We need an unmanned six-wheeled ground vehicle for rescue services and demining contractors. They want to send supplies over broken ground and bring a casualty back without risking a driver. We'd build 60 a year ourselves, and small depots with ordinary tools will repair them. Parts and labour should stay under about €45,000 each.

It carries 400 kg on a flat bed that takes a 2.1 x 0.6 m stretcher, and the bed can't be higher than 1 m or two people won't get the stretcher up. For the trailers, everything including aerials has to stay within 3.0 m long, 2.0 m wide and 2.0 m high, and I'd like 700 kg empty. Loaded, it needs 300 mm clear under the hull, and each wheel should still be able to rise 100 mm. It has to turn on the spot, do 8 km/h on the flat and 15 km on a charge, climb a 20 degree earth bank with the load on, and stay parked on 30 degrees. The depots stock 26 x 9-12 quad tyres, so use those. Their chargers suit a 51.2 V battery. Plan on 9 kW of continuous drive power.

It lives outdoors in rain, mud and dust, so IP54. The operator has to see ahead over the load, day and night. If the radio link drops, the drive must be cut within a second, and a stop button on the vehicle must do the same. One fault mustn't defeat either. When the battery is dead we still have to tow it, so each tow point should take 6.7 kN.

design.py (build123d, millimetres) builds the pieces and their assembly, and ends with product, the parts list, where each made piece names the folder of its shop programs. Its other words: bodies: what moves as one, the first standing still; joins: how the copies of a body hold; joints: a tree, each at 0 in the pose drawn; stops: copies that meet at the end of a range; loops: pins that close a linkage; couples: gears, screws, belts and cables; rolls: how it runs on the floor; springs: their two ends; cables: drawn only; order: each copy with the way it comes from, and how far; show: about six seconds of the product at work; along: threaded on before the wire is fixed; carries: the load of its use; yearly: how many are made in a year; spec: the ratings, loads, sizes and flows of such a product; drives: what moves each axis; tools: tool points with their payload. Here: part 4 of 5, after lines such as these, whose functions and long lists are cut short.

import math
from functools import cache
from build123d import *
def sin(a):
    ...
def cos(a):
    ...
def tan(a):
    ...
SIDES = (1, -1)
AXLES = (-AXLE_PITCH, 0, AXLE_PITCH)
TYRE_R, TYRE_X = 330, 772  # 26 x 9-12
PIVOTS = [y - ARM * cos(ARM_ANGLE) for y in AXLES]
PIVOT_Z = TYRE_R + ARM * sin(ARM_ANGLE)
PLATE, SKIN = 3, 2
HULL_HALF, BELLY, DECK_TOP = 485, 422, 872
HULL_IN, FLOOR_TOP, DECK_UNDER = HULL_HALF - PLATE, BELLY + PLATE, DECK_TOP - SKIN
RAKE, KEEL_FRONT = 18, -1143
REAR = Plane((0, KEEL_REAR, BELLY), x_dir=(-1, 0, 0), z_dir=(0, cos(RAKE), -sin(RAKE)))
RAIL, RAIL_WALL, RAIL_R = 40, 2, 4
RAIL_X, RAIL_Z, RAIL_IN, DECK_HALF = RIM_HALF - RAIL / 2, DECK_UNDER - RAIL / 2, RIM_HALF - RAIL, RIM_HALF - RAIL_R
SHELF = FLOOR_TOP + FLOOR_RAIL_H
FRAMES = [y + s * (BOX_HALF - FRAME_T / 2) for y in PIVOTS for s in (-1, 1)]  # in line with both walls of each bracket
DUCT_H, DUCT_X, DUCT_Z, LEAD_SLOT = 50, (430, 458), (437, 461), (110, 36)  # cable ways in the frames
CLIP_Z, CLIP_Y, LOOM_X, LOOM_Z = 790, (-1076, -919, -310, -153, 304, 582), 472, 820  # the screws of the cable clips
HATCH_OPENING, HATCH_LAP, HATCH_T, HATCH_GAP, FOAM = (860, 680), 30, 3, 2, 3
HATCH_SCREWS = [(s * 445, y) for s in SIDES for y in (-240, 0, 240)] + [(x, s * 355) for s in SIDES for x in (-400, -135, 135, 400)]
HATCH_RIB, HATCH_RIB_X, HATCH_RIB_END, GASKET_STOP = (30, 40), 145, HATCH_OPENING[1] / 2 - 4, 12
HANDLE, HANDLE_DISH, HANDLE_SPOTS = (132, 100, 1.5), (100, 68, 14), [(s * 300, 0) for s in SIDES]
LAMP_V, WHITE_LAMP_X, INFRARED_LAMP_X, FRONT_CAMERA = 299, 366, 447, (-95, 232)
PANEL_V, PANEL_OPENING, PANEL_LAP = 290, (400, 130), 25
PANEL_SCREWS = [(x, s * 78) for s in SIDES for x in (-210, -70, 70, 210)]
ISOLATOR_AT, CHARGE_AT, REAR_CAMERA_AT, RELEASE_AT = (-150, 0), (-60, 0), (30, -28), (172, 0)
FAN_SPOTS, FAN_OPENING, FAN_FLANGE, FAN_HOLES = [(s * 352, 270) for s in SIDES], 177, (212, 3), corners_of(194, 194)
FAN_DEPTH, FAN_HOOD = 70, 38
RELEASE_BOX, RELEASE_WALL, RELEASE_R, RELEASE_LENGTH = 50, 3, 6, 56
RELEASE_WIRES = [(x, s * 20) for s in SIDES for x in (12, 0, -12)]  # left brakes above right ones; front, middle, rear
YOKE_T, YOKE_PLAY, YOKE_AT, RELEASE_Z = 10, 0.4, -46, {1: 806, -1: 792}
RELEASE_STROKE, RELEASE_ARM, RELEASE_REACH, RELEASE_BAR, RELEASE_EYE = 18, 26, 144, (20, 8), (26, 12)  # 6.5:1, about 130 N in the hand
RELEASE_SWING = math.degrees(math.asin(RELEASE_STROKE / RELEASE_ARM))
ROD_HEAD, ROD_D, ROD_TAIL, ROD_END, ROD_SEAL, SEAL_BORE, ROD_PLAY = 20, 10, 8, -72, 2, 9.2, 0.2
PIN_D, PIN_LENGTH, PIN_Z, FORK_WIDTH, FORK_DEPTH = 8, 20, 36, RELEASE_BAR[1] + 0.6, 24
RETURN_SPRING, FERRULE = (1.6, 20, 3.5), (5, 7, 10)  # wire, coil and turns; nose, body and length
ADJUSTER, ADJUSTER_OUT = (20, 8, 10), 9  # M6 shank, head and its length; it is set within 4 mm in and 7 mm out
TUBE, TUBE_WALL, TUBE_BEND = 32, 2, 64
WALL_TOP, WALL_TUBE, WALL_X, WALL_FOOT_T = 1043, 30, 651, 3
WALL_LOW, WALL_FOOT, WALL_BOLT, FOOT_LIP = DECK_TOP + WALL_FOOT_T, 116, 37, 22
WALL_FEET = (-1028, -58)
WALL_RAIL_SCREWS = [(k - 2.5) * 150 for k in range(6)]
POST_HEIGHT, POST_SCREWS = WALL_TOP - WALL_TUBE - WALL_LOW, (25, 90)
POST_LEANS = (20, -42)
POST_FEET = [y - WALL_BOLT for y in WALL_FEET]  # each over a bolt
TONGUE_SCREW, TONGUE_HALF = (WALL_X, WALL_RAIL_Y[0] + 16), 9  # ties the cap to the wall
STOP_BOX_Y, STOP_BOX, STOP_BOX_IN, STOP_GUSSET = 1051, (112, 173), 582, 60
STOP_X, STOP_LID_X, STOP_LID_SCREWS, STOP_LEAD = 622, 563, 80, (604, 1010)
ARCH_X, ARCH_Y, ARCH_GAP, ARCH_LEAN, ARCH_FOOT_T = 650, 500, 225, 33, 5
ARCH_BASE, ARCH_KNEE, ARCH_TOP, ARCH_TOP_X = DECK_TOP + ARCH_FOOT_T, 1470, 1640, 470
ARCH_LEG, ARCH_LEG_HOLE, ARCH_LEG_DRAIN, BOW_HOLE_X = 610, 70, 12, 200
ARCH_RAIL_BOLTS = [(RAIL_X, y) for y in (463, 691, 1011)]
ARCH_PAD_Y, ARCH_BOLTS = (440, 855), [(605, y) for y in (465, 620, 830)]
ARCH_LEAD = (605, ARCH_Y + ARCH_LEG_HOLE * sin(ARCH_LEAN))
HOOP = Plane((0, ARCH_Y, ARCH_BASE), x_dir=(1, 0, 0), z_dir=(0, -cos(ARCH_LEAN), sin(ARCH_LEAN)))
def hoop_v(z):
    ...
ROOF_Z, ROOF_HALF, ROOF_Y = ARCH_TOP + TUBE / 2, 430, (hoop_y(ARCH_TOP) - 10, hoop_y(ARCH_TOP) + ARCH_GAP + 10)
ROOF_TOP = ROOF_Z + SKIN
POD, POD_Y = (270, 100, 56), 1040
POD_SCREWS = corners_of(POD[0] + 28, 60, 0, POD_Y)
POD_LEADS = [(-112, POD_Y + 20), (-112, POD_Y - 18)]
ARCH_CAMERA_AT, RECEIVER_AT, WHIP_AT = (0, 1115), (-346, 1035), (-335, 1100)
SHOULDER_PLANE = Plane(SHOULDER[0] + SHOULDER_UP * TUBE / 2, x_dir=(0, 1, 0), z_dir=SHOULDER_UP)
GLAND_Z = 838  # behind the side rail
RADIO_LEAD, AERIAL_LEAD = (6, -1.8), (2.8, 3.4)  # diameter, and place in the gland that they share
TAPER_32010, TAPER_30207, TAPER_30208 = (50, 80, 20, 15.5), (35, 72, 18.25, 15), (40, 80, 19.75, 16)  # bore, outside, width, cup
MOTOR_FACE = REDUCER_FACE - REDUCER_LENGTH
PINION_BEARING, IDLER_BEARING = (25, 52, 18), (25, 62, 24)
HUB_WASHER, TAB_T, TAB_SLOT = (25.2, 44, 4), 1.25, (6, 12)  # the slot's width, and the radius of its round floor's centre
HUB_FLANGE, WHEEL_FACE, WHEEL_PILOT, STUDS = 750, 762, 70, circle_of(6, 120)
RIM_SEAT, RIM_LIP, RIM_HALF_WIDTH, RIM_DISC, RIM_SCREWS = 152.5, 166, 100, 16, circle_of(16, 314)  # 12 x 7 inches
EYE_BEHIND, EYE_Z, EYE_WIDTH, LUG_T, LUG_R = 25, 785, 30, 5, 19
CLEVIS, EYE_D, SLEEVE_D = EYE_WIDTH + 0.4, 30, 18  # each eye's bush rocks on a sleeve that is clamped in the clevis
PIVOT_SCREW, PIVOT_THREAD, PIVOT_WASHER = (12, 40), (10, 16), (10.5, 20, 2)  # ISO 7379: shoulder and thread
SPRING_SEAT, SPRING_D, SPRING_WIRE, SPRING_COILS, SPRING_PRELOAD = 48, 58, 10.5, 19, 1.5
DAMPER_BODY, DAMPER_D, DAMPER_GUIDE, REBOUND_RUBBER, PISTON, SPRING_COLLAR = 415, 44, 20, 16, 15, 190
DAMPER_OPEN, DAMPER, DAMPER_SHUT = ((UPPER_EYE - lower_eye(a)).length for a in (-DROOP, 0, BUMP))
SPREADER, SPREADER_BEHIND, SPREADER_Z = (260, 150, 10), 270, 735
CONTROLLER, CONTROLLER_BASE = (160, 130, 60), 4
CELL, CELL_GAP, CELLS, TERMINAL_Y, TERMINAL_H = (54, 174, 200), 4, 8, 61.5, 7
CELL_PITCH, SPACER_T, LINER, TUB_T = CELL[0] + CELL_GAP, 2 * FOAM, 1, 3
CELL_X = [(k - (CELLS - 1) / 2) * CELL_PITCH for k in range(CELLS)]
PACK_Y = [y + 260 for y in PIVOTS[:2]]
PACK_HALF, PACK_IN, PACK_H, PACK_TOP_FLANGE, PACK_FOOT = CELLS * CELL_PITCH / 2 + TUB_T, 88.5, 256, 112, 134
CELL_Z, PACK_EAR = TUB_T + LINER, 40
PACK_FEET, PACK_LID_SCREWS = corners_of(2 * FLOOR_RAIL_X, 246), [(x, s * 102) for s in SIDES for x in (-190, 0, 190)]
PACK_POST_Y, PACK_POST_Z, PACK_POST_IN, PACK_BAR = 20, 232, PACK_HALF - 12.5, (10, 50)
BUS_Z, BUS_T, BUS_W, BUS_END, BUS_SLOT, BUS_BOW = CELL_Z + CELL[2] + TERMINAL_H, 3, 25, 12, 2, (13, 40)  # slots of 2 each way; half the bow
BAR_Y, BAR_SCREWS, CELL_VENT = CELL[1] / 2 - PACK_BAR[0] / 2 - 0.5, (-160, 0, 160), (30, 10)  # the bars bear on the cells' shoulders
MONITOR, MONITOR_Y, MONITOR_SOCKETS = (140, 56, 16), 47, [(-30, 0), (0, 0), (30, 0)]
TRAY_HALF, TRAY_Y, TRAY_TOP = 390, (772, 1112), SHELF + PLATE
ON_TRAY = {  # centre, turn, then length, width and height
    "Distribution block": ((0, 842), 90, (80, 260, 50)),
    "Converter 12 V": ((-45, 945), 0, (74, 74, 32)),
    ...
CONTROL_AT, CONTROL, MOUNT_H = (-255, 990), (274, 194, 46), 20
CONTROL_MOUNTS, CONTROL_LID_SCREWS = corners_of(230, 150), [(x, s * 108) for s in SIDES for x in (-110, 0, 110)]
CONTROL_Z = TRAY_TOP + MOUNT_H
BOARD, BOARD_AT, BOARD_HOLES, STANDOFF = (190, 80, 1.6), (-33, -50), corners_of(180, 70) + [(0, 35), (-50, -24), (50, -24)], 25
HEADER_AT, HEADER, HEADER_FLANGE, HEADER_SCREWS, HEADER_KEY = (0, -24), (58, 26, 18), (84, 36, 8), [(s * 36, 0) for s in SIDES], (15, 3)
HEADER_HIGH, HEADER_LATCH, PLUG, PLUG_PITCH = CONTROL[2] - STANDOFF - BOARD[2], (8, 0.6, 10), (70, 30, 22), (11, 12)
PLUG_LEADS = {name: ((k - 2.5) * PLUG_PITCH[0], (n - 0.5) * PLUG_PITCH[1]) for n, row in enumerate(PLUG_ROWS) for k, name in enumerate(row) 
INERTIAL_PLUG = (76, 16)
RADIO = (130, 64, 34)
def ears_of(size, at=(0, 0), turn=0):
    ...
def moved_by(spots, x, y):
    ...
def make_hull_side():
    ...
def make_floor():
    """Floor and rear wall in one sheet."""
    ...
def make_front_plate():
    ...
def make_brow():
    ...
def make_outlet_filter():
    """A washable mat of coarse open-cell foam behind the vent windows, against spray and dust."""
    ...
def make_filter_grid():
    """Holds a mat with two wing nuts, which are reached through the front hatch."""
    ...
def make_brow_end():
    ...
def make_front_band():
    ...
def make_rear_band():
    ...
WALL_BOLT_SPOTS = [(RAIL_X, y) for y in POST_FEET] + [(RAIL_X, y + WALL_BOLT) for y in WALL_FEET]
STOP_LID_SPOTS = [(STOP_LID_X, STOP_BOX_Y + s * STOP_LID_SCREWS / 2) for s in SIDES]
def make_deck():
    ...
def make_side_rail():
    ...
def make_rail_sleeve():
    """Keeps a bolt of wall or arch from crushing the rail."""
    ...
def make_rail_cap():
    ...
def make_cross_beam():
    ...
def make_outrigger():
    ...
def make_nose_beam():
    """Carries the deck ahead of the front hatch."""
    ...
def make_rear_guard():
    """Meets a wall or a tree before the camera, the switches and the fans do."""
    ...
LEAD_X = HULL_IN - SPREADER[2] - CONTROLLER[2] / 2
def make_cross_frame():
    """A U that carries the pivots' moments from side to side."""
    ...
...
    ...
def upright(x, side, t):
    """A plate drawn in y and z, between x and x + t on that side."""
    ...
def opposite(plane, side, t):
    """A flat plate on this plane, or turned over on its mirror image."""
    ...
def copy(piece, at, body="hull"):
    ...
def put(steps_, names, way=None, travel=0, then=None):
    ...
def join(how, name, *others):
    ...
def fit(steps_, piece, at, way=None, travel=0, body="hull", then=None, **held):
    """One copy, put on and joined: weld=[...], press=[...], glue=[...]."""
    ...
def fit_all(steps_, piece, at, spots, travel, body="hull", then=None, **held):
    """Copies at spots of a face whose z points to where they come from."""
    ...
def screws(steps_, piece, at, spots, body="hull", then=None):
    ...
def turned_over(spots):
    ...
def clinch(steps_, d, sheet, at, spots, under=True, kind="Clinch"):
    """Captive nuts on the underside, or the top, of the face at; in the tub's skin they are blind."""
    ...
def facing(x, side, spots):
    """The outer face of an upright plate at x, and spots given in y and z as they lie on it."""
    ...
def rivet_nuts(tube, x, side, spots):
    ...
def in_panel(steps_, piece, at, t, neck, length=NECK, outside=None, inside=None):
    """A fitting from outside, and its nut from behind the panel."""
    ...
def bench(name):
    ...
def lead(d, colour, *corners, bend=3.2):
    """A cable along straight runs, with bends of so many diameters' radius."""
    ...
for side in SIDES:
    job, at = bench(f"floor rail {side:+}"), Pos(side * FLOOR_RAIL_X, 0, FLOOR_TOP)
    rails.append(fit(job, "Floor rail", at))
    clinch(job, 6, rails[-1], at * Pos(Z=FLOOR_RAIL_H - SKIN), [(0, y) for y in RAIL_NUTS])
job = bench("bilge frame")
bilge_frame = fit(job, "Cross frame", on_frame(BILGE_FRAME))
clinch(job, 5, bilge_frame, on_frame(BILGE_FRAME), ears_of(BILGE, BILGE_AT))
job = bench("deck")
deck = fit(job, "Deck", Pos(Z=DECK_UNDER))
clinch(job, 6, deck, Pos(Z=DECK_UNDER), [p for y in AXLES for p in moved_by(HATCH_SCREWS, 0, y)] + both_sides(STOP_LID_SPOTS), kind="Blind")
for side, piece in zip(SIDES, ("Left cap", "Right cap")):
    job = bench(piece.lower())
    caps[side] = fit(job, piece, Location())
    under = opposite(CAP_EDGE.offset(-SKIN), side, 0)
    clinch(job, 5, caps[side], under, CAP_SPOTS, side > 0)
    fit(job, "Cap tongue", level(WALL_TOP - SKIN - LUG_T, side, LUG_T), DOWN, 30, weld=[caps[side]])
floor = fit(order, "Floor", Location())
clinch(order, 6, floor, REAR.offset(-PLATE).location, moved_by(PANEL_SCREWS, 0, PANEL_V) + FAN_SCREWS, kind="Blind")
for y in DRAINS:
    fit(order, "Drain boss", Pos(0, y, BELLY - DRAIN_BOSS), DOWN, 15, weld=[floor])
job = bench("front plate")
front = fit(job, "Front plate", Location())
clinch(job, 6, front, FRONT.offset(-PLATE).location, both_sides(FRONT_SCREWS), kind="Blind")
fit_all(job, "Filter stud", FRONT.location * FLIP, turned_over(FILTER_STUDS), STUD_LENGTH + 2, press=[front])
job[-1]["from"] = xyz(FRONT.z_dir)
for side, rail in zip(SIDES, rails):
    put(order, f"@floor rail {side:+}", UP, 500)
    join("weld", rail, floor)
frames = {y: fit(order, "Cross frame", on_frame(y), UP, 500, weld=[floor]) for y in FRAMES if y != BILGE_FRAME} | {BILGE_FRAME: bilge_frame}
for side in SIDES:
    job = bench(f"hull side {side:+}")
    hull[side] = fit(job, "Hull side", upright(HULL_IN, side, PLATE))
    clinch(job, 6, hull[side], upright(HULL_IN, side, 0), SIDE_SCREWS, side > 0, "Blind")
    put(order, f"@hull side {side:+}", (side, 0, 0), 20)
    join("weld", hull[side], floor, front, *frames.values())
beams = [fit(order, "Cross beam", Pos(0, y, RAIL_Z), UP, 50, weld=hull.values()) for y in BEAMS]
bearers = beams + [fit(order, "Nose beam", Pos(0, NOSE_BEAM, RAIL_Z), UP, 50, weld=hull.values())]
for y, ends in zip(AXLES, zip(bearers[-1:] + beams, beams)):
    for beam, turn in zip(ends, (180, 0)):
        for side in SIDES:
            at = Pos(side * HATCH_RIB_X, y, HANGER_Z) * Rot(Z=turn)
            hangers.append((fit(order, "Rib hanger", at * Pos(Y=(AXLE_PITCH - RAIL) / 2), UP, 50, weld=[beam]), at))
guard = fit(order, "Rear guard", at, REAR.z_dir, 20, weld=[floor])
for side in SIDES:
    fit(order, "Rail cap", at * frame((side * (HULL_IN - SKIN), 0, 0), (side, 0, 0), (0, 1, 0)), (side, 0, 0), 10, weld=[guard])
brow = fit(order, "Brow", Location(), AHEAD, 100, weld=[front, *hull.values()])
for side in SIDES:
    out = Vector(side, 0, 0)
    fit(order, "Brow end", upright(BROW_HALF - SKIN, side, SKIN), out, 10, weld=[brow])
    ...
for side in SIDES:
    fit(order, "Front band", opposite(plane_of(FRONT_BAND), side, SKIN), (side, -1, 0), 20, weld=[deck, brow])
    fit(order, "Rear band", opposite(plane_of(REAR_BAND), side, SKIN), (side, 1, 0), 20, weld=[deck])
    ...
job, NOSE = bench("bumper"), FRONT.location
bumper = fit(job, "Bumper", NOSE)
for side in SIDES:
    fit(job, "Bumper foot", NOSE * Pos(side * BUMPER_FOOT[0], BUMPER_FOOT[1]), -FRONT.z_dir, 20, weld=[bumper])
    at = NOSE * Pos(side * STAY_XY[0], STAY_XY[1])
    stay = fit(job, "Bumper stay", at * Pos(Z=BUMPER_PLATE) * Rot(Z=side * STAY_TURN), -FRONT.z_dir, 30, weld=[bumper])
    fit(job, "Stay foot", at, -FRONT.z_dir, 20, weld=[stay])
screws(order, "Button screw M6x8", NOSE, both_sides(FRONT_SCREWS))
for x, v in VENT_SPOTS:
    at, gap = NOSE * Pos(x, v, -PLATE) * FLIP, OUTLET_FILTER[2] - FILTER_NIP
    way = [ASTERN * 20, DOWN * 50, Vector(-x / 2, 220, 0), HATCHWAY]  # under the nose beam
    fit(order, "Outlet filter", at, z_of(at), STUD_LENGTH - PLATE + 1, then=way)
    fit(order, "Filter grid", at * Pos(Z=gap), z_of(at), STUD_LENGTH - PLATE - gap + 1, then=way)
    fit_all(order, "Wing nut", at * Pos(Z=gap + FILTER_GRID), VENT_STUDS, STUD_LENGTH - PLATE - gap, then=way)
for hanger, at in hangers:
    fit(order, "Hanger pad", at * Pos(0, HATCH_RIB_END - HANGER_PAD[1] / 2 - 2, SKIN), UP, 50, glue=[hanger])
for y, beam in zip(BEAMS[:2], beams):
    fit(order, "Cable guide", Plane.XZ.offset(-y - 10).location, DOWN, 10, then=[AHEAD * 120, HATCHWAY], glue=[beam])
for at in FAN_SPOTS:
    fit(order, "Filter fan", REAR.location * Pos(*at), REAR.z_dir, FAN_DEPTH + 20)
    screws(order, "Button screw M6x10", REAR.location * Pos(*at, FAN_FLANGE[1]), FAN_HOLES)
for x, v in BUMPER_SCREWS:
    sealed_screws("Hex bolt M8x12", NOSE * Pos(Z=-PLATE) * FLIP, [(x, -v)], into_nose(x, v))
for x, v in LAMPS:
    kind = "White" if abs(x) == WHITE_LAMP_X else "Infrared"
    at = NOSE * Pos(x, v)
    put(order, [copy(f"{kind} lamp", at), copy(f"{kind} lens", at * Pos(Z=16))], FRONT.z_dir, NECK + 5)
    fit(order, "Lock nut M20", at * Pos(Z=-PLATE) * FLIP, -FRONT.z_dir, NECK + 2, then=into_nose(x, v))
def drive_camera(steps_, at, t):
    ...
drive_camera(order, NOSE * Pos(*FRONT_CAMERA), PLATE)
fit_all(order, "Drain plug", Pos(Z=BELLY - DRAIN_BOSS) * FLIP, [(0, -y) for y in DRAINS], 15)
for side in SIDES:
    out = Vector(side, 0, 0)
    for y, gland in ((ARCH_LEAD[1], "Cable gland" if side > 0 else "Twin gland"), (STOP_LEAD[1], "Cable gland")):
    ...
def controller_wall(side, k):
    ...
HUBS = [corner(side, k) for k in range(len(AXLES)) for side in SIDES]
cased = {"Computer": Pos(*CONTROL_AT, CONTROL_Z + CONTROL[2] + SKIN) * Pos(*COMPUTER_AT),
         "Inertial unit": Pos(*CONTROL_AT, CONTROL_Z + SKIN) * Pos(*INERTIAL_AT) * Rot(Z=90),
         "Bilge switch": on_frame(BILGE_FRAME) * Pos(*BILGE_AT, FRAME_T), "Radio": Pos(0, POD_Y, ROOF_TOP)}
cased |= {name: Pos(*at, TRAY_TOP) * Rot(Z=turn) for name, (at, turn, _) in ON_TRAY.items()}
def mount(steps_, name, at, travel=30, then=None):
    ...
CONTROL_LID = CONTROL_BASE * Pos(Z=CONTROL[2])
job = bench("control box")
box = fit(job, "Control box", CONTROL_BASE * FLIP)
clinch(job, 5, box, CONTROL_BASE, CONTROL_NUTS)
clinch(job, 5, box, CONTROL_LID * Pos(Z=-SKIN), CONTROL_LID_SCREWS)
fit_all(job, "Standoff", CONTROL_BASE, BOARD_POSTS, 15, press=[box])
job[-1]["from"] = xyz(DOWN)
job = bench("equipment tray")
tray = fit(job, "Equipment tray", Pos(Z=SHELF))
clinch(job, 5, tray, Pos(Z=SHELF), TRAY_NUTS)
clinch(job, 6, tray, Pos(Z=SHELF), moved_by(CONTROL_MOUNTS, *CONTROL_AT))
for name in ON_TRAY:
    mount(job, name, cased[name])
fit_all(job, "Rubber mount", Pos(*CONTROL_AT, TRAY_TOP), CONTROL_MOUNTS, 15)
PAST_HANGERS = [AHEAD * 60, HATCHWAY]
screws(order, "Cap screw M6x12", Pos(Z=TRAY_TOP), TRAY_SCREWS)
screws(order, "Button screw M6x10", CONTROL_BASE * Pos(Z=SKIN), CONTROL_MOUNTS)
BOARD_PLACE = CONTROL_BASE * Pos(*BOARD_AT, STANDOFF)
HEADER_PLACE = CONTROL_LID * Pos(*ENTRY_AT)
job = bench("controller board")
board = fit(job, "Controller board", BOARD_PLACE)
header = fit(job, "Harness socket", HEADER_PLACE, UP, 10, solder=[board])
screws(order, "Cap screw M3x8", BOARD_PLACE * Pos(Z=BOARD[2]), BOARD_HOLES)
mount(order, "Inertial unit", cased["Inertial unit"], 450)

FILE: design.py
mount(order, "Bilge switch", cased["Bilge switch"], 10, [HATCHWAY])
job = bench("control lid")
lid = fit(job, "Control lid", CONTROL_LID)
clinch(job, 5, lid, CONTROL_LID, COMPUTER_NUTS)
mount(job, "Computer", cased["Computer"])
put(order, "@control lid", UP, 100, PAST_HANGERS)
screws(order, "Button screw M5x8", CONTROL_LID * Pos(Z=SKIN), CONTROL_LID_SCREWS, then=[UP * 70, *PAST_HANGERS])
screws(order, "Cap screw M3x8", HEADER_PLACE * Pos(Z=SKIN), HEADER_SCREWS)
fit(order, "Harness plug", HEADER_PLACE, UP, 450, snap=[header])

PANEL = REAR.location * Pos(0, PANEL_V, HATCH_GAP + SKIN)
RELEASE = PANEL * Pos(*RELEASE_AT)
YOKE, RELEASE_BACK = RELEASE * Pos(Z=YOKE_AT), RELEASE * Pos(Z=-SKIN - RELEASE_BOX)
RELEASE_SIDE = RELEASE * Plane.YZ.location  # x runs up the panel, y out of it
job = bench("rear panel")
panel = fit(job, "Rear panel", PANEL * Pos(Z=-SKIN))
release = fit(job, "Release housing", RELEASE * Pos(Z=-SKIN - RELEASE_BOX / 2), -REAR.z_dir, 20, weld=[panel])
lugs = [fit(job, "Release lug", RELEASE_SIDE * Pos(Z=z), REAR.z_dir, 20, weld=[panel]) for z in (FORK_WIDTH / 2, -FORK_WIDTH / 2 - LUG_T)]
fit_all(job, "Sheath ferrule", RELEASE_BACK * FLIP, RELEASE_WIRES, 10, press=[release])
rod_seal = fit(job, "Rod seal", RELEASE, REAR.z_dir, 60, glue=[panel])
fit(job, "Release yoke", YOKE, REAR.y_dir, 70, "release rod")
return_spring = fit(job, "Return spring", YOKE * Pos(Z=YOKE_T), REAR.y_dir, 70, "release rod")
release_rod = fit(job, "Release rod", RELEASE, REAR.z_dir, 5 - ROD_END, "release rod")
release_lever = fit(job, "Release lever", RELEASE_SIDE * Pos(0, PIN_Z, -RELEASE_BAR[1] / 2), REAR.z_dir, 30, "release lever")
pins = fit_all(job, "Lever pin", RELEASE_SIDE * Pos(0, PIN_Z, -PIN_LENGTH / 2), RELEASE_PINS, PIN_LENGTH + 2, "release lever", press=[release_lever])
rod_pin, lug_pin = (xyz((RELEASE * Pos(0, y, PIN_Z)).position) for y, _ in RELEASE_PINS)
joints += [{"name": "release rod", "type": "slide", "on": "hull", "moves": "release rod", "at": xyz(RELEASE.position), "axis": xyz(REAR.z_dir),
            "range": [0, RELEASE_STROKE]},
           {"name": "release lever", "type": "hinge", "on": "release rod", "moves": "release lever", "at": rod_pin, "axis": [1, 0, 0], "range": [0, RELEASE_SWING]}]
loops.append({"type": "slot", "between": ["hull", "release lever"], "at": lug_pin, "axis": [1, 0, 0], "along": xyz(REAR.y_dir)})
stops += [{"joint": "release rod", "at": 0, "between": [release_rod, rod_seal]}, {"joint": "release rod", "at": RELEASE_STROKE, "between": [pins[1], lugs[0]]}]
springs.append({"copy": return_spring, "from": ["release rod", xyz((YOKE * Pos(Z=YOKE_T)).position)],
                "to": ["hull", xyz((RELEASE * Pos(Z=-SKIN - RELEASE_WALL)).position)]})
in_panel(job, "Isolator", PANEL * Pos(*ISOLATOR_AT), SKIN, 40, 45)
in_panel(job, "Charge socket", PANEL * Pos(*CHARGE_AT), SKIN, 40, 45)
drive_camera(job, PANEL * Pos(*REAR_CAMERA_AT), SKIN)
fit(order, "Panel gasket", REAR.location * Pos(0, PANEL_V), REAR.z_dir, 20, glue=[floor])
fit_all(order, "Gasket stop", REAR.location * Pos(0, PANEL_V), PANEL_SCREWS, 10)
put(order, "@rear panel", REAR.z_dir, 60)
screws(order, "Button screw M6x12", PANEL, PANEL_SCREWS)

# ---------------------------------------------------------------- Two battery cases of eight cells
# They are alike, with the plus post at +x. The front one is turned round, so that its plus lies on the side of the rear one's minus
PACKS = [Pos(0, y, SHELF) * Rot(Z=turn) for y, turn in zip(PACK_Y, (180, 0))]
LINKS = [((a + b) / 2, TERMINAL_Y * (-1) ** n) for n, (a, b) in enumerate(zip(CELL_X, CELL_X[1:]))]
FUSED_LINK = LINKS[len(LINKS) // 2]
for k, pack in enumerate(PACKS):
    top = pack * Pos(Z=PACK_H)
    job = bench(f"battery lid {k + 1}")
    lid = fit(job, "Battery lid", top)
    clinch(job, 5, lid, top * Pos(Z=SKIN), ears_of(MONITOR, (0, MONITOR_Y)), False)
    for side in SIDES:
        bar = fit(job, "Cell bar", top * Pos(0, side * BAR_Y, -PACK_BAR[1] / 2), DOWN, 10)
        screws(job, "Button screw M5x12", top * Pos(Z=SKIN), [(x, side * BAR_Y) for x in BAR_SCREWS])
        fit(job, "Cell strip", top * Pos(0, side * BAR_Y, -PACK_BAR[1] - FOAM), DOWN, 10, glue=[bar])
    mount(job, "Cell monitor", top * Pos(0, MONITOR_Y) * FLIP)

    job = bench(f"battery {k + 1}")
    tub = fit(job, "Battery tub", pack)
    for side in SIDES:
        at = pack * Rot(Z=90 - 90 * side)
        wall = fit(job, "Battery side", at, Plane(at).y_dir, 10, weld=[tub])
        clinch(job, 5, wall, at * Pos(Z=PACK_H - SKIN), [p for p in PACK_LID_SCREWS if p[1] > 0])
        fit(job, "Cell liner", at * frame((0, PACK_IN, CELL_Z + CELL[2] / 2), AHEAD, (1, 0, 0)), UP, PACK_H, glue=[wall])
    fit(job, "Cell liner", pack * Pos(Z=TUB_T), UP, PACK_H, glue=[tub])
    for side in SIDES:
        fit(job, "Cell pad", pack * frame((side * (PACK_HALF - TUB_T), 0, CELL_Z + CELL[2] / 2), (-side, 0, 0), (0, 1, 0)), UP, PACK_H, glue=[tub])
    for n, x in enumerate(CELL_X):  # between slip sheets, with the stack held squeezed
        fit(job, "Cell", pack * Pos(x, 0, CELL_Z) * Rot(Z=180 * n), UP, PACK_H)
        if n < CELLS - 1:
            fit(job, "Cell spacer", pack * frame((x + (CELL_PITCH - SPACER_T) / 2, 0, CELL_Z + CELL[2] / 2), (1, 0, 0), (0, 1, 0)), UP, PACK_H)
    fit_all(job, "Busbar", pack * Pos(Z=BUS_Z), [link for link in LINKS if link != FUSED_LINK], 60)
    fit(job, "Pack fuse", pack * Pos(*FUSED_LINK, BUS_Z), UP, 60)
    for side, strap in zip(SIDES, ("Terminal strap", "Return strap")):
        post = pack * frame((side * PACK_HALF, PACK_POST_Y, PACK_POST_Z), (side, 0, 0), (0, 1, 0))
        in_panel(job, "Pack post", post, TUB_T, 25, PACK_HALF - PACK_POST_IN)
        fit(job, strap, pack * Pos(side * CELL_X[-1], -TERMINAL_Y, BUS_Z), UP, 60)
        fit_all(job, "Flange bolt M8x12", post * Pos(Z=PACK_POST_IN - PACK_HALF - BUS_T) * FLIP, [(0, 0)], 14)
    fit_all(job, "Flange bolt M6x10", pack * Pos(Z=BUS_Z + BUS_T), [(x, s * TERMINAL_Y) for x in CELL_X for s in SIDES], 12)
    put(job, f"@battery lid {k + 1}", UP, 60)
    screws(job, "Button screw M5x8", top * Pos(Z=SKIN), PACK_LID_SCREWS)
    put(order, f"@battery {k + 1}", UP, 450)
    screws(order, "Cap screw M6x12", pack * Pos(Z=SKIN), PACK_FEET)

# ---------------------------------------------------------------- Hatches, side walls, arch and wheels
hatches = []
for k, y in enumerate(AXLES):
    job, at = bench(f"hatch {k + 1}"), Pos(0, y, DECK_TOP + HATCH_GAP)
    hatches.append(fit(job, "Hatch", at))
    clinch(job, 5, hatches[-1], at, HANDLE_SCREWS)
    for side in SIDES:
        fit(job, "Hatch rib", at * Pos(side * HATCH_RIB_X, 0, -HATCH_RIB[1] / 2) * Rot(Z=90), DOWN, 10, weld=hatches[-1:])
    fit_all(job, "Hatch handle", at * Pos(Z=HATCH_T), HANDLE_SPOTS, 20)
    screws(job, "Button screw M5x8", at * Pos(Z=HATCH_T + HANDLE[2]), HANDLE_SCREWS)
    fit(order, "Hatch gasket", Pos(0, y, DECK_TOP), UP, 20, glue=[deck])
    fit_all(order, "Gasket stop", Pos(0, y, DECK_TOP), HATCH_SCREWS, 10)
    put(order, f"@hatch {k + 1}", UP, 50)
    screws(order, "Button screw M6x12", at * Pos(Z=HATCH_T), HATCH_SCREWS)

for side in SIDES:
    feet = []
    for y, post_y in zip(WALL_FEET, POST_FEET):
        job = bench(f"wall foot {side:+} {y:g}")
        feet.append(fit(job, "Wall foot", Pos(side * RAIL_X, y, DECK_TOP) * Rot(Z=90 - 90 * side)))
        fit(job, "Weld nut M8", Pos(side * RAIL_X, post_y, WALL_LOW), UP, 10, weld=feet[-1:])
    job, out = bench(f"wall {side:+}"), Vector(side, 0, 0)
    rail = fit(job, "Wall rail", frame((side * WALL_X, WALL_RAIL_MIDDLE, WALL_TOP - WALL_TUBE / 2), out, (0, 1, 0)))
    tubes = [(rail, WALL_SCREWS[:len(WALL_RAIL_SCREWS)])]
    for piece, y, lean, foot, foot_y in zip(("Front post", "Rear post"), POST_FEET, POST_LEANS, feet, WALL_FEET):
        post = fit(job, piece, frame((side * WALL_X, y, WALL_LOW), (-1, 0, 0), (0, sin(lean), cos(lean))) * FLIP, DOWN, 10, weld=[rail])
        put(job, f"@wall foot {side:+} {foot_y:g}", DOWN, 10)
        join("weld", foot, post)
        tubes.append((post, [(y + h * tan(lean), WALL_LOW + h) for h in POST_SCREWS]))
    put(order, f"@wall {side:+}", ASTERN, 28, [out * 60])
    screws(order, "Button screw M5x8", Pos(Z=WALL_TOP), [(side * TONGUE_SCREW[0], TONGUE_SCREW[1])])
    spots = [(side * x, y) for x, y in WALL_BOLT_SPOTS]
    screws(order, "Hex bolt M8x55", Pos(Z=DECK_UNDER - RAIL) * FLIP, turned_over(spots), then=[out * 60])
    fit_all(order, "Nylon nut M8", Pos(Z=WALL_LOW), spots[len(POST_FEET):], 14, then=[out * 60])
    for tube, spots in tubes:
        rivet_nuts(tube, WALL_X + WALL_TUBE / 2, side, spots)
    fit(order, "Wall panel", upright(WALL_X + WALL_TUBE / 2, side, SKIN), out, 20)
    screws(order, "Button screw M5x12", *facing(WALL_X + WALL_TUBE / 2 + SKIN, side, WALL_SCREWS))

job, arch_feet, front_legs, stop_boxes = bench("arch"), {}, {}, {}
roof = fit(job, "Arch roof", Pos(Z=ROOF_Z))
clinch(job, 5, roof, Pos(Z=ROOF_Z), POD_SCREWS + ears_of(RADIO, (0, POD_Y)))
hoops = [Pos(Y=y) * HOOP.location for y in (0, ARCH_GAP)]
bows = [fit(job, "Arch bow", at, DOWN, 20, weld=[roof]) for at in hoops]
for side, piece in zip(SIDES, ("Left arch foot", "Right arch foot")):
    out = Vector(side, 0, 0)
    legs = [fit(job, "Arch leg", at * Pos(X=side * ARCH_X), -HOOP.y_dir, 20, weld=[bow]) for at, bow in zip(hoops, bows)]
    foot = fit(job, piece, Pos(Z=DECK_TOP), DOWN, 20, weld=legs)
    arch_feet[side], front_legs[side] = foot, legs[0]
    fit_all(job, "Weld nut M8", Pos(Z=ARCH_BASE), [(side * x, y) for x, y in ARCH_RAIL_BOLTS], 10, weld=[foot])
    stop_boxes[side] = Pos(side * STOP_X, STOP_BOX_Y, ARCH_BASE + STOP_BOX[1] / 2)
    box = fit(job, "Stop box", stop_boxes[side] * Rot(Y=90 - 90 * side), UP, 20, weld=[foot])
    fit(job, "Stop gusset", Pos(0, STOP_BOX_Y - STOP_BOX[0] / 2, ARCH_BASE) * upright(DECK_HALF - 3 * PLATE, side, PLATE), out, 20, weld=[foot, box])
    fit(job, "Arch gusset", upright(ARCH_X + TUBE / 2, side, SKIN), out, 20, weld=[foot, *legs])
    fit(job, "Knee tie", upright(ARCH_X + TUBE / 2, side, SKIN), out, 20, weld=bows)
    fit(job, "Shoulder plate", opposite(SHOULDER_PLANE, side, SKIN), (side, 0, 1), 20, weld=bows)
for side in SIDES:
    fit(job, "Tube bush", hoops[0] * frame((side * (ARCH_X - TUBE / 2), ARCH_LEG_HOLE, 0), (-side, 0, 0)), (-side, 0, 0), 10, press=[front_legs[side]])
    fit(job, "Tube bush", hoops[0] * Pos(side * BOW_HOLE_X, hoop_v(ARCH_TOP), -TUBE / 2) * FLIP, -HOOP.z_dir, 8, press=[bows[0]])
in_panel(job, "Arch camera", Pos(*ARCH_CAMERA_AT, ROOF_Z) * FLIP, SKIN, 25)
in_panel(job, "Position aerial", Pos(*RECEIVER_AT, ROOF_TOP), SKIN, 20)
in_panel(job, "Whip aerial", Pos(*WHIP_AT, ROOF_TOP), SKIN, 20)
fit_all(job, "Grommet", Pos(Z=ROOF_TOP), POD_LEADS, 10, snap=[roof])
mount(job, "Radio", cased["Radio"])
fit(job, "Arch housing", Pos(0, POD_Y, ROOF_TOP + POD[2]), UP, 60)
screws(job, "Button screw M5x8", Pos(Z=ROOF_TOP + SKIN), POD_SCREWS)
put(order, "@arch", UP, 300)
for side in SIDES:
    screws(order, "Hex bolt M10x20", Pos(Z=ARCH_BASE), [(side * x, y) for x, y in ARCH_BOLTS], then=[(-side * 100, 0, 0)])
    screws(order, "Hex bolt M8x55", Pos(Z=DECK_UNDER - RAIL) * FLIP, [(side * x, -y) for x, y in ARCH_RAIL_BOLTS], then=[(side * 60, 0, 0)])
    fit_all(order, "Cable bush", Pos(Z=ARCH_BASE), [(side * x, y) for x, y in (ARCH_LEAD, STOP_LEAD)], 25, then=[(-side * 100, 0, 0)], press=[arch_feet[side]])
    in_panel(order, "Stop button", stop_boxes[side] * frame((0, STOP_BOX[0] / 2, 0), ASTERN, (1, 0, 0)), PLATE, 22, 45, inside=[(-side * 100, 0, 0)])
    at = Pos(side * STOP_X, STOP_BOX_Y, DECK_TOP) * Rot(Z=90 - 90 * side)
    fit(order, "Stop lid", at, UP, 200)
    screws(order, "Button screw M6x10", at * Pos(Z=SKIN), moved_by(STOP_LID_SPOTS, -STOP_X, -STOP_BOX_Y), then=[UP * 60, ASTERN * 400])

tyres = []
for wheel, spun in HUBS:
    at = spun * Pos(Z=WHEEL_FACE)
    job = bench(wheel)
    parts = [copy("Rim", at, wheel), copy("Tyre", spun * Pos(Z=TYRE_X), wheel), copy("Hub cap", at, wheel)]
    put(job, parts)
    screws(job, "Button screw M5x8", at * Pos(Z=RIM_OUT), RIM_SCREWS, wheel)
    put(order, f"@{wheel}", z_of(at), 150)
    fit_all(order, "Wheel nut", at * Pos(Z=RIM_DISC), STUDS, 30, wheel)
    tyres.append([wheel, parts[1]])


# ---------------------------------------------------------------- Harness
def socket(unit, name):
    x, y, _ = SOCKETS[unit][name]
    return (cased[unit] * Pos(x, y, CASED[unit][2] + SOCKET)).position


def plug(name):
    return (HEADER_PLACE * Pos(*PLUG_LEADS[name], HEADER[2] + PLUG[2])).position


def at_height(p, z):
    return Vector(p.X, p.Y, z)


def over(d, colour, a, b, z, *via):
    """Up from one socket, across at that height, and down to the other."""
    lead(d, colour, a, at_height(a, z), *[(x, y, z) for x, y in via], at_height(b, z), b)


def behind(face, x, y, depth):
    return (face * Pos(x, y, -depth)).position


def loom(start, side, shift, rise):
    """From a socket up, across to one side, and forward through the clips."""
    x, z = side * (LOOM_X + shift), LOOM_Z + rise
    return start, at_height(start, z), (start.X, 720 + 2 * shift + rise, z), (x, 720 + 2 * shift + rise, z), (x, CLIP_Y[0] - 40, z)


# Main circuit, 70 mm2, along the lower corners of the tub
POST_X, POST_Z, DROP_X = PACK_HALF + 26, SHELF + PACK_POST_Z, 380
POST_Y = [(pack * Pos(Y=PACK_POST_Y)).position.Y for pack in PACKS]


def from_post(side, y, lane, run):
    """Out of a battery, down to the floor, and over into a lane of the cable blocks."""
    return [(side * POST_X, y, POST_Z), (side * DROP_X, y, POST_Z), (side * DROP_X, y, DUCT_Z[0]), (side * lane, y + run, DUCT_Z[0])]


# The link from the front case's plus to the rear one's minus is plugged in at both ends; pulled, it makes the main cables dead
lead(16, "orange", *from_post(-1, POST_Y[0], DUCT_X[0], 120), *from_post(-1, POST_Y[1], DUCT_X[0], -70)[::-1])
for colour, y, lane, end, riser in (("red", POST_Y[1], DUCT_X[0], socket("Main fuse", "pack"), 920), ("black", POST_Y[0], DUCT_X[1], socket("Shunt", "pack"), 1040)):
    lead(16, colour, *from_post(1, y, lane, 120), (lane, riser - 90, DUCT_Z[0]), (410, riser, DUCT_Z[0]), (410, riser, 650), at_height(end, 650), end)
fused, line = socket("Main fuse", "load"), socket("Contactor", "line")
lead(16, "red", fused, at_height(fused, 765), *[behind(PANEL, ISOLATOR_AT[0] - 9, 0, depth) for depth in (170, 45)])
lead(16, "red", *[behind(PANEL, ISOLATOR_AT[0] + 9, 0, depth) for depth in (45, 245)], at_height(line, 620), line)
over(16, "red", socket("Contactor", "load"), socket("Distribution block", "plus"), 670)
over(16, "black", socket("Shunt", "load"), socket("Distribution block", "minus"), 590, (230, 1015))

# Charging, 10 mm2
over(8, "red", socket("Main fuse", "charge"), socket("Charge relay", "line"), 550)
for colour, end, x, z in (("red", socket("Charge relay", "load"), -9, 560), ("black", socket("Shunt", "charge"), 9, 540)):
    lead(8, colour, *[behind(PANEL, CHARGE_AT[0] + x, 0, depth) for depth in (45, 90)], (100 - 2 * x, 1130 + x, z), at_height(end, z), end)

# Converters, fans and bilge switch
over(4, "red", socket("Contactor", "feed"), socket("Feed fuse", "in"), 560)
over(4, "red", socket("Feed fuse", "out"), socket("Distribution block", "feed"), 545)
over(6, "grey", socket("Distribution block", "12 V"), socket("Converter 12 V", "in"), 560)
over(6, "grey", socket("Distribution block", "24 V"), socket("Converter 24 V", "in"), 580, (0, 980))
over(6, "grey", socket("Converter 12 V", "out"), plug("supply"), 595)
over(6, "grey", socket("Converter 24 V", "out"), socket("Computer", "24 V"), 670)
for hand, at in zip(("right", "left"), FAN_SPOTS):
    start, (back, end) = socket("Converter 24 V", f"fan {hand}"), (behind(REAR.location, *at, FAN_DEPTH + SOCKET + more) for more in (30, 0))
    lead(5, "grey", start, at_height(start, 625), (start.X, 1100, 625), (back.X, 1100, 625), back, end)
start, end = plug("bilge"), socket("Bilge switch", "out")
lead(5, "grey", start, at_height(start, 640), (end.X, end.Y - 30, 640), end + AHEAD * 30, end)

# The stop receiver has cables of its own to the contactor's coil, from its mirror contact, and from the brakes' fuse.
# The board only feeds it, asks it to close, and reads its state
over(5, "yellow", socket("Stop receiver", "coil"), socket("Contactor", "coil"), 575, (140, 1030), (140, 1000))
over(5, "yellow", socket("Contactor", "mirror"), socket("Stop receiver", "mirror"), 590)
over(6, "yellow", socket("Distribution block", "brakes"), socket("Stop receiver", "brakes"), 610)
over(6, "grey", plug("stops"), socket("Stop receiver", "board"), 700, (-190, plug("stops").Y))

# The bus, to the computer and the inertial unit, and through the shunt to both cell monitors
over(5, "violet", plug("computer"), socket("Computer", "bus"), 660)
over(3, "violet", (BOARD_PLACE * Pos(*INERTIAL_PLUG, BOARD[2])).position, socket("Inertial unit", "bus"), CONTROL_Z + CONTROL[2] - 3)
monitors = [sorted(((pack * Pos(x, MONITOR_Y, PACK_H + SOCKET)).position for x, _ in MONITOR_SOCKETS), key=lambda p: p.X) for pack in PACKS]
over(5, "blue", plug("monitors"), socket("Shunt", "bus in"), 690, (plug("monitors").X, 870), (socket("Shunt", "bus in").X, 870))
start, end = socket("Shunt", "bus out"), monitors[1][2]
lead(5, "blue", start, at_height(start, 735), (start.X, 920, 735), (330, 780, 755), (end.X, 480, 755), at_height(end, 755), end)
over(5, "blue", monitors[1][0], monitors[0][0], 755)

# The charger's 12 V go from the socket's pilot contacts to the rear monitor, through the link to the front one, and from there to the relay's coil
pilot, end = [behind(PANEL, CHARGE_AT[0], 11, depth) for depth in (45, 110)], monitors[1][1]
lead(5, "blue", *pilot, (end.X, 1000, 765), at_height(end, 765), end)
*run, (x, _, z) = loom(socket("Charge relay", "coil"), 1, 0, -3)
lead(5, "blue", *run, (x, monitors[0][2].Y, z), at_height(monitors[0][2], z), monitors[0][2])

# A tap on each end strap and busbar, and one on each tag of the fuse
BOW_TOP = BUS_RISE + BUS_T * (2 - 1 / cos(BUS_BOW[1]))
TAPS = sorted([*[(s * (CELL_X[-1] - 9.5), -TERMINAL_Y, BUS_T) for s in SIDES], *[(*link, BOW_TOP) for link in LINKS if link != FUSED_LINK],
               *[(FUSED_LINK[0] + s * 18, FUSED_LINK[1], BUS_T) for s in SIDES]])
for pack in PACKS:
    for x, y, z in TAPS:
        under, lane = PACK_H - MONITOR[2], MONITOR_Y + math.copysign(22, y)
        start, end = ((pack * Pos(*p)).position for p in ((x, y, BUS_Z + z), (math.copysign(max(abs(x) / 3, 18), x), lane, under)))
        over(1.5, "white", start, end, SHELF + under - 6 - abs(x) / 60)

# Release cables: a sheath from its ferrule in the housing to each brake's adjuster, and the wire that stands out of it at both ends
for (u, v), (side, y) in zip(RELEASE_WIRES, [(side, y) for side in SIDES for y in PIVOTS]):
    lane, z = -RELEASE_AT[0] - u, RELEASE_Z[side]
    anchor, lever = (Vector(side * (MOTOR_FACE + x), y + side * LEVER[1], PIVOT_Z + LEVER_EYE) for x in (LEVER_ANCHOR + ADJUSTER_OUT + ADJUSTER[2], LEVER[0]))
    start, riser = behind(RELEASE_BACK, u, v, FERRULE[2]), anchor + Vector(side * (-lane - abs(anchor.X)), 0, 0)
    across_hull = [Vector(lane, anchor.Y, z)] * (side > 0)
    lead(5, "black", start, start - REAR.z_dir * ((z - start.Z) / sin(RAKE)), *across_hull, at_height(riser, z), riser, anchor, bend=10)
    for ends in ((("release rod", (YOKE * Pos(u, v, YOKE_T)).position), ("hull", start)), (("hull", anchor), ("hull", lever))):
        way = (ends[1][1] - ends[0][1]).normalized()
        cables.append({"d": 2, "finish": "zinc steel", "through": [[body, xyz(p), xyz(way)] for body, p in ends]})


def up_the_arch(side, shift):
    """Out through the gland, up the front leg and out of the bow; shift lays it beside another cable."""
    (x, y), aside = ARCH_LEAD, -shift
    hoop = [HOOP.from_local_coords(p) for p in ((side * ARCH_X, ARCH_LEG_HOLE - 1, aside), *[(side * u, v, aside) for u, v, _ in BOW_HALF[1:]],
                                                *[(side * (BOW_HOLE_X - 1 + shift), hoop_v(ARCH_TOP), depth) for depth in (aside, -50)])]
    y += shift
    return (side * 380, y, 822), (side * 430, y, GLAND_Z), (side * x, y, GLAND_Z), (side * x, y, hoop[0].Z), *hoop


def chain_socket(side, k, chain, end):
    return (controller_wall(side, k) * Pos(end * CHAIN_SOCKET, CHAINS[chain], SPREADER[2] + CONTROLLER[2] + SOCKET)).position

# Each drive: supply, phases, Hall sensors with thermistor, and brake. The bus and the stop cable run from controller to controller
for side in SIDES:
    for k, y in enumerate(PIVOTS):
        mid, reach = y + SPREADER_BEHIND, CONTROLLER[0] / 2 + 12
        for d, colour, z, rise in ((7, "grey", MOTOR_SOCKETS["signals"][0], -34), (16, "orange", MOTOR_SOCKETS["phases"][0], 0), (5, "grey", BRAKE_SOCKET, 34)):
            start, high = Vector(side * (MOTOR_FACE + z), y, PIVOT_Z + SOCKET_TOP), SPREADER_Z + rise
            lead(d, colour, start, at_height(start, high), (side * LEAD_X, y, high), (side * LEAD_X, mid - reach, high))
        (_, block_y), _, (_, width, high) = ON_TRAY["Distribution block"]
        start = Vector(side * (width / 2 + SOCKET), block_y + BRANCHES[2 - k], TRAY_TOP + high / 2)
        lane, riser = side * (*DUCT_X, LEAD_X)[k], mid + reach + 60
        dip = [(lane, FRAMES[-1] + 20, DUCT_Z[1]), (lane, riser, DUCT_Z[1])] if k < 2 else [(lane, riser, start.Z)]
        lead(16, "orange", start, (lane, start.Y, start.Z), *dip, (side * LEAD_X, riser, SPREADER_Z), (side * LEAD_X, mid + reach, SPREADER_Z))
    hand = "left" if side > 0 else "right"
    for chain, colour, start, clear in (("bus", "violet", plug(f"drives {hand}"), 26), ("stop", "yellow", socket("Stop receiver", f"drives {hand}"), 40)):
        end = chain_socket(side, len(PIVOTS) - 1, chain, 1)
        lead(6, colour, start, at_height(start, end.Z), (side * 345 if chain == "bus" else start.X, end.Y, end.Z), end)
        for k in range(1, len(PIVOTS)):
            a, b, x = chain_socket(side, k, chain, -1), chain_socket(side, k - 1, chain, 1), end.X - side * clear
            lead(6, colour, a, (x, a.Y, a.Z), (x, a.Y - 60, 786), (x, b.Y + 60, 786), (x, b.Y, b.Z), b)

    start, (x, y), button = socket("Stop receiver", f"stop {hand}"), STOP_LEAD, stop_boxes[side].position + Vector(0, STOP_BOX[0] / 2 - 45, 0)
    lead(6, "yellow", start, at_height(start, 823), (start.X, y, 823), (side * 380, y, 823), (side * 430, y, GLAND_Z), (side * x, y, GLAND_Z),
         (side * x, y, DECK_TOP + 30), (button.X, y, button.Z), button)

    for kind, x, shift in (("infrared", INFRARED_LAMP_X, 3.2), ("white", WHITE_LAMP_X, -3.2)):
        lead(5, "grey", *loom(plug(f"{kind} {hand}"), side, shift, 2.5), *[behind(NOSE, side * x, LAMP_V, depth) for depth in (60, NECK)])

    # Supply and network in one cable, up the front leg of the arch
    port, d, shift = ("arch camera", 7, 0) if side > 0 else ("radio", *RADIO_LEAD)
    start, run = socket("Computer", port), up_the_arch(side, shift)
    if side > 0:
        last = [(110, ARCH_CAMERA_AT[1], ROOF_Z - 17), (48, ARCH_CAMERA_AT[1], ROOF_Z - 17)]
    else:
        last = [(*POD_LEADS[0], ROOF_Z - 50), (*POD_LEADS[0], ROOF_TOP + 24), (-RADIO[0] / 2, POD_LEADS[0][1], ROOF_TOP + 24)]
    _, y, z = run[0]
    lead(d, "black", start, at_height(start, 830), (start.X, y + 90, 830), (start.X, y, z), *run, *last)

start, run = socket("Stop receiver", "aerial"), up_the_arch(-1, AERIAL_LEAD[1])
(_, y, z), (x, whip_y) = run[0], WHIP_AT
lead(AERIAL_LEAD[0], "black", start, at_height(start, 775), (start.X, y, 775), (-270, y, 775), (-350, y, z), *run,
     (x, whip_y + 5, run[-1].Z), (x, whip_y + 5, ROOF_TOP - NECK), bend=6.3)
lead(6, "black", *loom(socket("Computer", "front camera"), -1, 0, -3), (FRONT_CAMERA[0], -1100, 760), *[behind(NOSE, *FRONT_CAMERA, depth) for depth in (70, NECK)])
start = socket("Computer", "rear camera")
lead(6, "black", start, at_height(start, 690), *[behind(PANEL, *REAR_CAMERA_AT, depth) for depth in (70, NECK)])
for (x, y), shift, z in ((RECEIVER_AT, -2.5, 12), (WHIP_AT, 2.5, 24)):
    hole = (POD_LEADS[1][0], POD_LEADS[1][1] + shift)
    lead(4, "black", (x, y, ROOF_TOP - NECK), (x, y, ROOF_Z - 40 - z), (*hole, ROOF_Z - 40 - z), (*hole, ROOF_TOP + 4 + z), (-RADIO[0] / 2, hole[1], ROOF_TOP + 4 + z))


if __name__ == "__main__":
    assembly = Compound(children=[
        *[at * make_floor_rail() for at in places["Floor rail"]],  # Floor rail
        *[at * make_clinch_nut(6) for at in places["Clinch nut M6"]],  # Clinch nut M6
        *[at * make_cross_frame() for at in places["Cross frame"]],  # Cross frame
        *[at * make_clinch_nut(5) for at in places["Clinch nut M5"]],  # Clinch nut M5
        places["Deck"][0] * make_deck(),  # Deck-1
        *[at * make_blind_nut() for at in places["Blind nut M6"]],  # Blind nut M6
        places["Left cap"][0] * make_left_cap(),  # Left cap-1
        *[at * make_cap_tongue() for at in places["Cap tongue"]],  # Cap tongue
        places["Right cap"][0] * make_right_cap(),  # Right cap-1
        places["Floor"][0] * make_floor(),  # Floor-1
        *[at * make_drain_boss() for at in places["Drain boss"]],  # Drain boss
        places["Front plate"][0] * make_front_plate(),  # Front plate-1
        *[at * make_hull_side() for at in places["Hull side"]],  # Hull side
        *[at * make_cross_beam() for at in places["Cross beam"]],  # Cross beam
        places["Nose beam"][0] * make_nose_beam(),  # Nose beam-1
        *[at * make_rib_hanger() for at in places["Rib hanger"]],  # Rib hanger
        places["Rear guard"][0] * make_rear_guard(),  # Rear guard-1
        places["Brow"][0] * make_brow(),  # Brow-1
        *[at * make_brow_end() for at in places["Brow end"]],  # Brow end
        *[at * make_outrigger() for at in places["Outrigger"]],  # Outrigger
        *[at * make_side_rail() for at in places["Side rail"]],  # Side rail
        *[at * make_rail_cap() for at in places["Rail cap"]],  # Rail cap
        *[at * make_rail_sleeve() for at in places["Rail sleeve"]],  # Rail sleeve
        *[at * make_arch_pad() for at in places["Arch pad"]],  # Arch pad
        *[at * make_pivot_box() for at in places["Pivot box"]],  # Pivot box
        *[at * make_pivot_sole() for at in places["Pivot sole"]],  # Pivot sole
        *[at * make_pivot_plate() for at in places["Pivot plate"]],  # Pivot plate
        *[at * make_damper_lug() for at in places["Damper lug"]],  # Damper lug
        *[at * make_tow_lug() for at in places["Tow lug"]],  # Tow lug
        *[at * make_front_band() for at in places["Front band"]],  # Front band
        *[at * make_rear_band() for at in places["Rear band"]],  # Rear band
        *[at * make_lashing_ring() for at in places["Lashing ring"]],  # Lashing ring
        places["Bumper"][0] * make_bumper(),  # Bumper-1
        *[at * make_bumper_foot() for at in places["Bumper foot"]],  # Bumper foot
        *[at * make_bumper_stay() for at in places["Bumper stay"]],  # Bumper stay
        *[at * make_stay_foot() for at in places["Stay foot"]],  # Stay foot
        *[at * make_stud() for at in places["Filter stud"]],  # Filter stud
        *[at * make_outlet_filter() for at in places["Outlet filter"]],  # Outlet filter
        *[at * make_filter_grid() for at in places["Filter grid"]],  # Filter grid
        *[at * make_wing_nut() for at in places["Wing nut"]],  # Wing nut
        *[at * make_hanger_pad() for at in places["Hanger pad"]],  # Hanger pad
        *[at * make_cable_guide() for at in places["Cable guide"]],  # Cable guide
        *[at * make_filter_fan() for at in places["Filter fan"]],  # Filter fan
        *[at * make_washer(8.7, 14, 1) for at in places["Bonded seal M8"]],  # Bonded seal M8
        *[at * make_screw("Hex bolt M8x12") for at in places["Hex bolt M8x12"]],  # Hex bolt M8x12
        *[at * make_lamp() for at in places["White lamp"]],  # White lamp
        *[at * make_lens(36) for at in places["White lens"]],  # White lens
        *[at * make_nut(20, 26, 6) for at in places["Lock nut M20"]],  # Lock nut M20
        *[at * make_lamp() for at in places["Infrared lamp"]],  # Infrared lamp
        *[at * make_lens(36) for at in places["Infrared lens"]],  # Infrared lens
        *[at * make_drive_camera() for at in places["Drive camera"]],  # Drive camera
        *[at * make_lens(54) for at in places["Camera lens"]],  # Camera lens
        *[at * make_drain_plug() for at in places["Drain plug"]],  # Drain plug
        *[at * make_gland((10, 0)) for at in places["Cable gland"]],  # Cable gland
        places["Twin gland"][0] * make_gland(RADIO_LEAD, AERIAL_LEAD),  # Twin gland-1
        *[at * make_nut(16, 22, 5) for at in places["Lock nut M16"]],  # Lock nut M16
        *[at * make_screw("Button screw M6x8") for at in places["Button screw M6x8"]],  # Button screw M6x8
        *[at * make_cable_clip() for at in places["Cable clip"]],  # Cable clip
        *[at * make_washer(6.7, 11, 1) for at in places["Bonded seal M6"]],  # Bonded seal M6
        *[at * make_screw("Button screw M6x10") for at in places["Button screw M6x10"]],  # Button screw M6x10
        *[at * make_edge_guard() for at in places["Edge guard"]],  # Edge guard
        *[at * make_cable_block() for at in places["Cable block"]],  # Cable block
        *[at * make_rivet_nut() for at in places["Rivet nut M5"]],  # Rivet nut M5
        *[at * make_screw("Button screw M5x8") for at in places["Button screw M5x8"]],  # Button screw M5x8
        *[at * make_screw("Button screw M5x12") for at in places["Button screw M5x12"]],  # Button screw M5x12
        *[at * make_grommet() for at in places["Grommet"]],  # Grommet
        *[at * make_stop_button() for at in places["Stop button"]],  # Stop button
        *[at * make_nut(22, 28, 6) for at in places["Lock nut M22"]],  # Lock nut M22
        *[at * make_stop_lid() for at in places["Stop lid"]],  # Stop lid
        *[at * make_rub_strip() for at in places["Rub strip"]],  # Rub strip
        *[at * make_shackle_bow() for at in places["Shackle bow"]],  # Shackle bow
        *[at * make_shackle_pin() for at in places["Shackle pin"]],  # Shackle pin
        *[at * make_back_plate() for at in places["Back plate"]],  # Back plate
        *[at * make_pivot_tube() for at in places["Pivot tube"]],  # Pivot tube
        *[at * make_damper_pad() for at in places["Damper pad"]],  # Damper pad
        *[at * make_damper_cheek() for at in places["Damper cheek"]],  # Damper cheek
        *[at * make_hub_shaft() for at in places["Hub shaft"]],  # Hub shaft
        *[at * make_wheel_stud() for at in places["Wheel stud"]],  # Wheel stud
        *[at * make_idler_gear() for at in places["Idler gear"]],  # Idler gear
        *[at * make_bearing_ring(IDLER_BEARING, True) for at in places["Idler bearing outer"]],  # Idler bearing outer
        *[at * make_bearing_ring(IDLER_BEARING, False) for at in places["Idler bearing inner"]],  # Idler bearing inner
        *[at * make_drive_shaft() for at in places["Drive shaft"]],  # Drive shaft
        *[at * make_key() for at in places["Reducer key"]],  # Reducer key
        *[at * make_pinion() for at in places["Pinion"]],  # Pinion
        *[at * make_bearing_ring(PINION_BEARING, True) for at in places["Pinion bearing outer"]],  # Pinion bearing outer
        *[at * make_bearing_ring(PINION_BEARING, False) for at in places["Pinion bearing inner"]],  # Pinion bearing inner
        *[at * make_hub_carrier() for at in places["Hub carrier"]],  # Hub carrier
        *[at * make_o_ring(84, 3) for at in places["Carrier O-ring"]],  # Carrier O-ring
        *[at * make_gear_case() for at in places["Gear case"]],  # Gear case
        *[at * make_screw("Cap screw M8x25") for at in places["Cap screw M8x25"]],  # Cap screw M8x25
        *[at * make_taper_cup(TAPER_30208) for at in places["Outer hub cup"]],  # Outer hub cup
        *[at * make_taper_cone(TAPER_30208) for at in places["Outer hub cone"]],  # Outer hub cone
        *[at * make_lip_seal(55, 80, 10) for at in places["Hub seal"]],  # Hub seal
        *[at * make_taper_cup(TAPER_30207) for at in places["Inner hub cup"]],  # Inner hub cup
        *[at * make_taper_cone(TAPER_30207) for at in places["Inner hub cone"]],  # Inner hub cone
        *[at * make_wheel_gear() for at in places["Wheel gear"]],  # Wheel gear
        *[at * make_hub_spacer() for at in places["Hub spacer"]],  # Hub spacer
        *[at * make_washer(*HUB_WASHER) for at in places["Hub washer"]],  # Hub washer
        *[at * make_tab_washer() for at in places["Tab washer"]],  # Tab washer
        *[at * make_shaft_nut(25, 32, 38, 7) for at in places["Hub nut"]],  # Hub nut
        *[at * make_idler_axle() for at in places["Idler axle"]],  # Idler axle
        *[at * make_idler_spacer() for at in places["Idler spacer"]],  # Idler spacer
        *[at * make_o_ring(21, 2) for at in places["Axle O-ring"]],  # Axle O-ring
        *[at * make_dowel() for at in places["Dowel"]],  # Dowel
        *[at * make_case_screw() for at in places["Case screw"]],  # Case screw
        *[at * make_pivot_housing() for at in places["Pivot housing"]],  # Pivot housing
        *[at * make_o_ring(104, 3) for at in places["Housing O-ring"]],  # Housing O-ring
        *[at * make_screw("Hex bolt M10x25") for at in places["Hex bolt M10x25"]],  # Hex bolt M10x25
        *[at * make_taper_cup(TAPER_32010) for at in places["Pivot cup"]],  # Pivot cup
        *[at * make_taper_cone(TAPER_32010) for at in places["Pivot cone"]],  # Pivot cone
        *[at * make_lip_seal(62, 85, 8) for at in places["Pivot seal"]],  # Pivot seal
        *[at * make_shaft_nut(50, 61, 70, PIVOT_NUT_WIDTH) for at in places["Pivot nut"]],  # Pivot nut
        *[at * make_reducer_plate() for at in places["Reducer plate"]],  # Reducer plate
        *[at * make_screw("Cap screw M6x20") for at in places["Cap screw M6x20"]],  # Cap screw M6x20
        *[at * make_reducer_case() for at in places["Reducer case"]],  # Reducer case
        *[at * make_reducer_output() for at in places["Reducer output"]],  # Reducer output
        *[at * make_reducer_input() for at in places["Reducer input"]],  # Reducer input
        *[at * make_motor_stator() for at in places["Motor stator"]],  # Motor stator
        *[at * make_motor_rotor() for at in places["Motor rotor"]],  # Motor rotor
        *[at * make_motor_brake() for at in places["Motor brake"]],  # Motor brake
        *[at * make_damper_body() for at in places["Damper body"]],  # Damper body
        *[at * make_damper_rod() for at in places["Damper rod"]],  # Damper rod
        *[at * make_coil_spring(SPRING_WIRE, SPRING_D, SPRING_COILS, DAMPER - SPRING_SEAT - SPRING_COLLAR) for at in places["Damper spring"]],  # Damper spring
        *[at * make_washer(PIVOT_SCREW[0] + 0.05, SLEEVE_D, CLEVIS) for at in places["Eye sleeve"]],  # Eye sleeve
        *[at * make_pivot_screw() for at in places["Pivot screw"]],  # Pivot screw
        *[at * make_washer(*PIVOT_WASHER) for at in places["Washer M10"]],  # Washer M10
        *[at * make_nut(10, 16, 8.4, 3) for at in places["Nylon nut M10"]],  # Nylon nut M10
        *[at * make_nut(6, 10, 5.2) for at in places["Adjuster nut"]],  # Adjuster nut
        *[at * make_cable_adjuster() for at in places["Cable adjuster"]],  # Cable adjuster
        *[at * make_heat_spreader() for at in places["Heat spreader"]],  # Heat spreader
        *[at * make_screw("Hex bolt M6x12") for at in places["Hex bolt M6x12"]],  # Hex bolt M6x12
        *[at * make_motor_controller() for at in places["Motor controller"]],  # Motor controller
        *[at * make_screw("Cap screw M5x12") for at in places["Cap screw M5x12"]],  # Cap screw M5x12
        places["Control box"][0] * make_control_box(),  # Control box-1
        *[at * make_standoff() for at in places["Standoff"]],  # Standoff
        places["Equipment tray"][0] * make_equipment_tray(),  # Equipment tray-1
        places["Distribution block"][0] * make_cased_unit("Distribution block"),  # Distribution block-1
        *[at * make_screw("Cap screw M5x10") for at in places["Cap screw M5x10"]],  # Cap screw M5x10
        places["Converter 12 V"][0] * make_cased_unit("Converter 12 V"),  # Converter 12 V-1
        places["Converter 24 V"][0] * make_cased_unit("Converter 24 V"),  # Converter 24 V-1
        places["Contactor"][0] * make_cased_unit("Contactor"),  # Contactor-1
        places["Feed fuse"][0] * make_cased_unit("Feed fuse"),  # Feed fuse-1
        places["Stop receiver"][0] * make_cased_unit("Stop receiver"),  # Stop receiver-1
        places["Charge relay"][0] * make_cased_unit("Charge relay"),  # Charge relay-1
        places["Main fuse"][0] * make_cased_unit("Main fuse"),  # Main fuse-1
        places["Shunt"][0] * make_cased_unit("Shunt"),  # Shunt-1
        *[at * make_rubber_mount() for at in places["Rubber mount"]],  # Rubber mount
        *[at * make_screw("Cap screw M6x12") for at in places["Cap screw M6x12"]],  # Cap screw M6x12
        places["Controller board"][0] * make_controller_board(),  # Controller board-1
        *[at * make_screw("Cap screw M3x8") for at in places["Cap screw M3x8"]],  # Cap screw M3x8
        places["Computer"][0] * make_cased_unit("Computer"),  # Computer-1
        places["Inertial unit"][0] * make_cased_unit("Inertial unit"),  # Inertial unit-1
        places["Bilge switch"][0] * make_cased_unit("Bilge switch"),  # Bilge switch-1
        places["Control lid"][0] * make_control_lid(),  # Control lid-1
        places["Harness socket"][0] * make_harness_socket(),  # Harness socket-1
        places["Harness plug"][0] * make_harness_plug(),  # Harness plug-1
        places["Rear panel"][0] * make_rear_panel(),  # Rear panel-1
        places["Isolator"][0] * make_isolator(),  # Isolator-1
        *[at * make_nut(40, 48, 7) for at in places["Lock nut M40"]],  # Lock nut M40
        places["Charge socket"][0] * make_charge_socket(),  # Charge socket-1
        places["Release housing"][0] * make_release_housing(),  # Release housing-1
        places["Release yoke"][0] * make_release_yoke(),  # Release yoke-1
        *[at * make_release_lug() for at in places["Release lug"]],  # Release lug
        *[at * make_sheath_ferrule() for at in places["Sheath ferrule"]],  # Sheath ferrule
        places["Rod seal"][0] * make_washer(SEAL_BORE, ROD_HEAD, ROD_SEAL),  # Rod seal-1
        places["Return spring"][0] * make_coil_spring(*RETURN_SPRING, -YOKE_AT - YOKE_T - SKIN - RELEASE_WALL),  # Return spring-1
        places["Release rod"][0] * make_release_rod(),  # Release rod-1
        places["Release lever"][0] * make_release_lever(),  # Release lever-1
        *[at * make_dowel() for at in places["Lever pin"]],  # Lever pin
        places["Panel gasket"][0] * make_panel_gasket(),  # Panel gasket-1
        *[at * make_washer(6.4, GASKET_STOP, HATCH_GAP) for at in places["Gasket stop"]],  # Gasket stop
        *[at * make_screw("Button screw M6x12") for at in places["Button screw M6x12"]],  # Button screw M6x12
        *[at * make_battery_lid() for at in places["Battery lid"]],  # Battery lid
        *[at * make_cell_bar() for at in places["Cell bar"]],  # Cell bar
        *[at * make_cell_strip() for at in places["Cell strip"]],  # Cell strip
        *[at * make_cased_unit("Cell monitor") for at in places["Cell monitor"]],  # Cell monitor
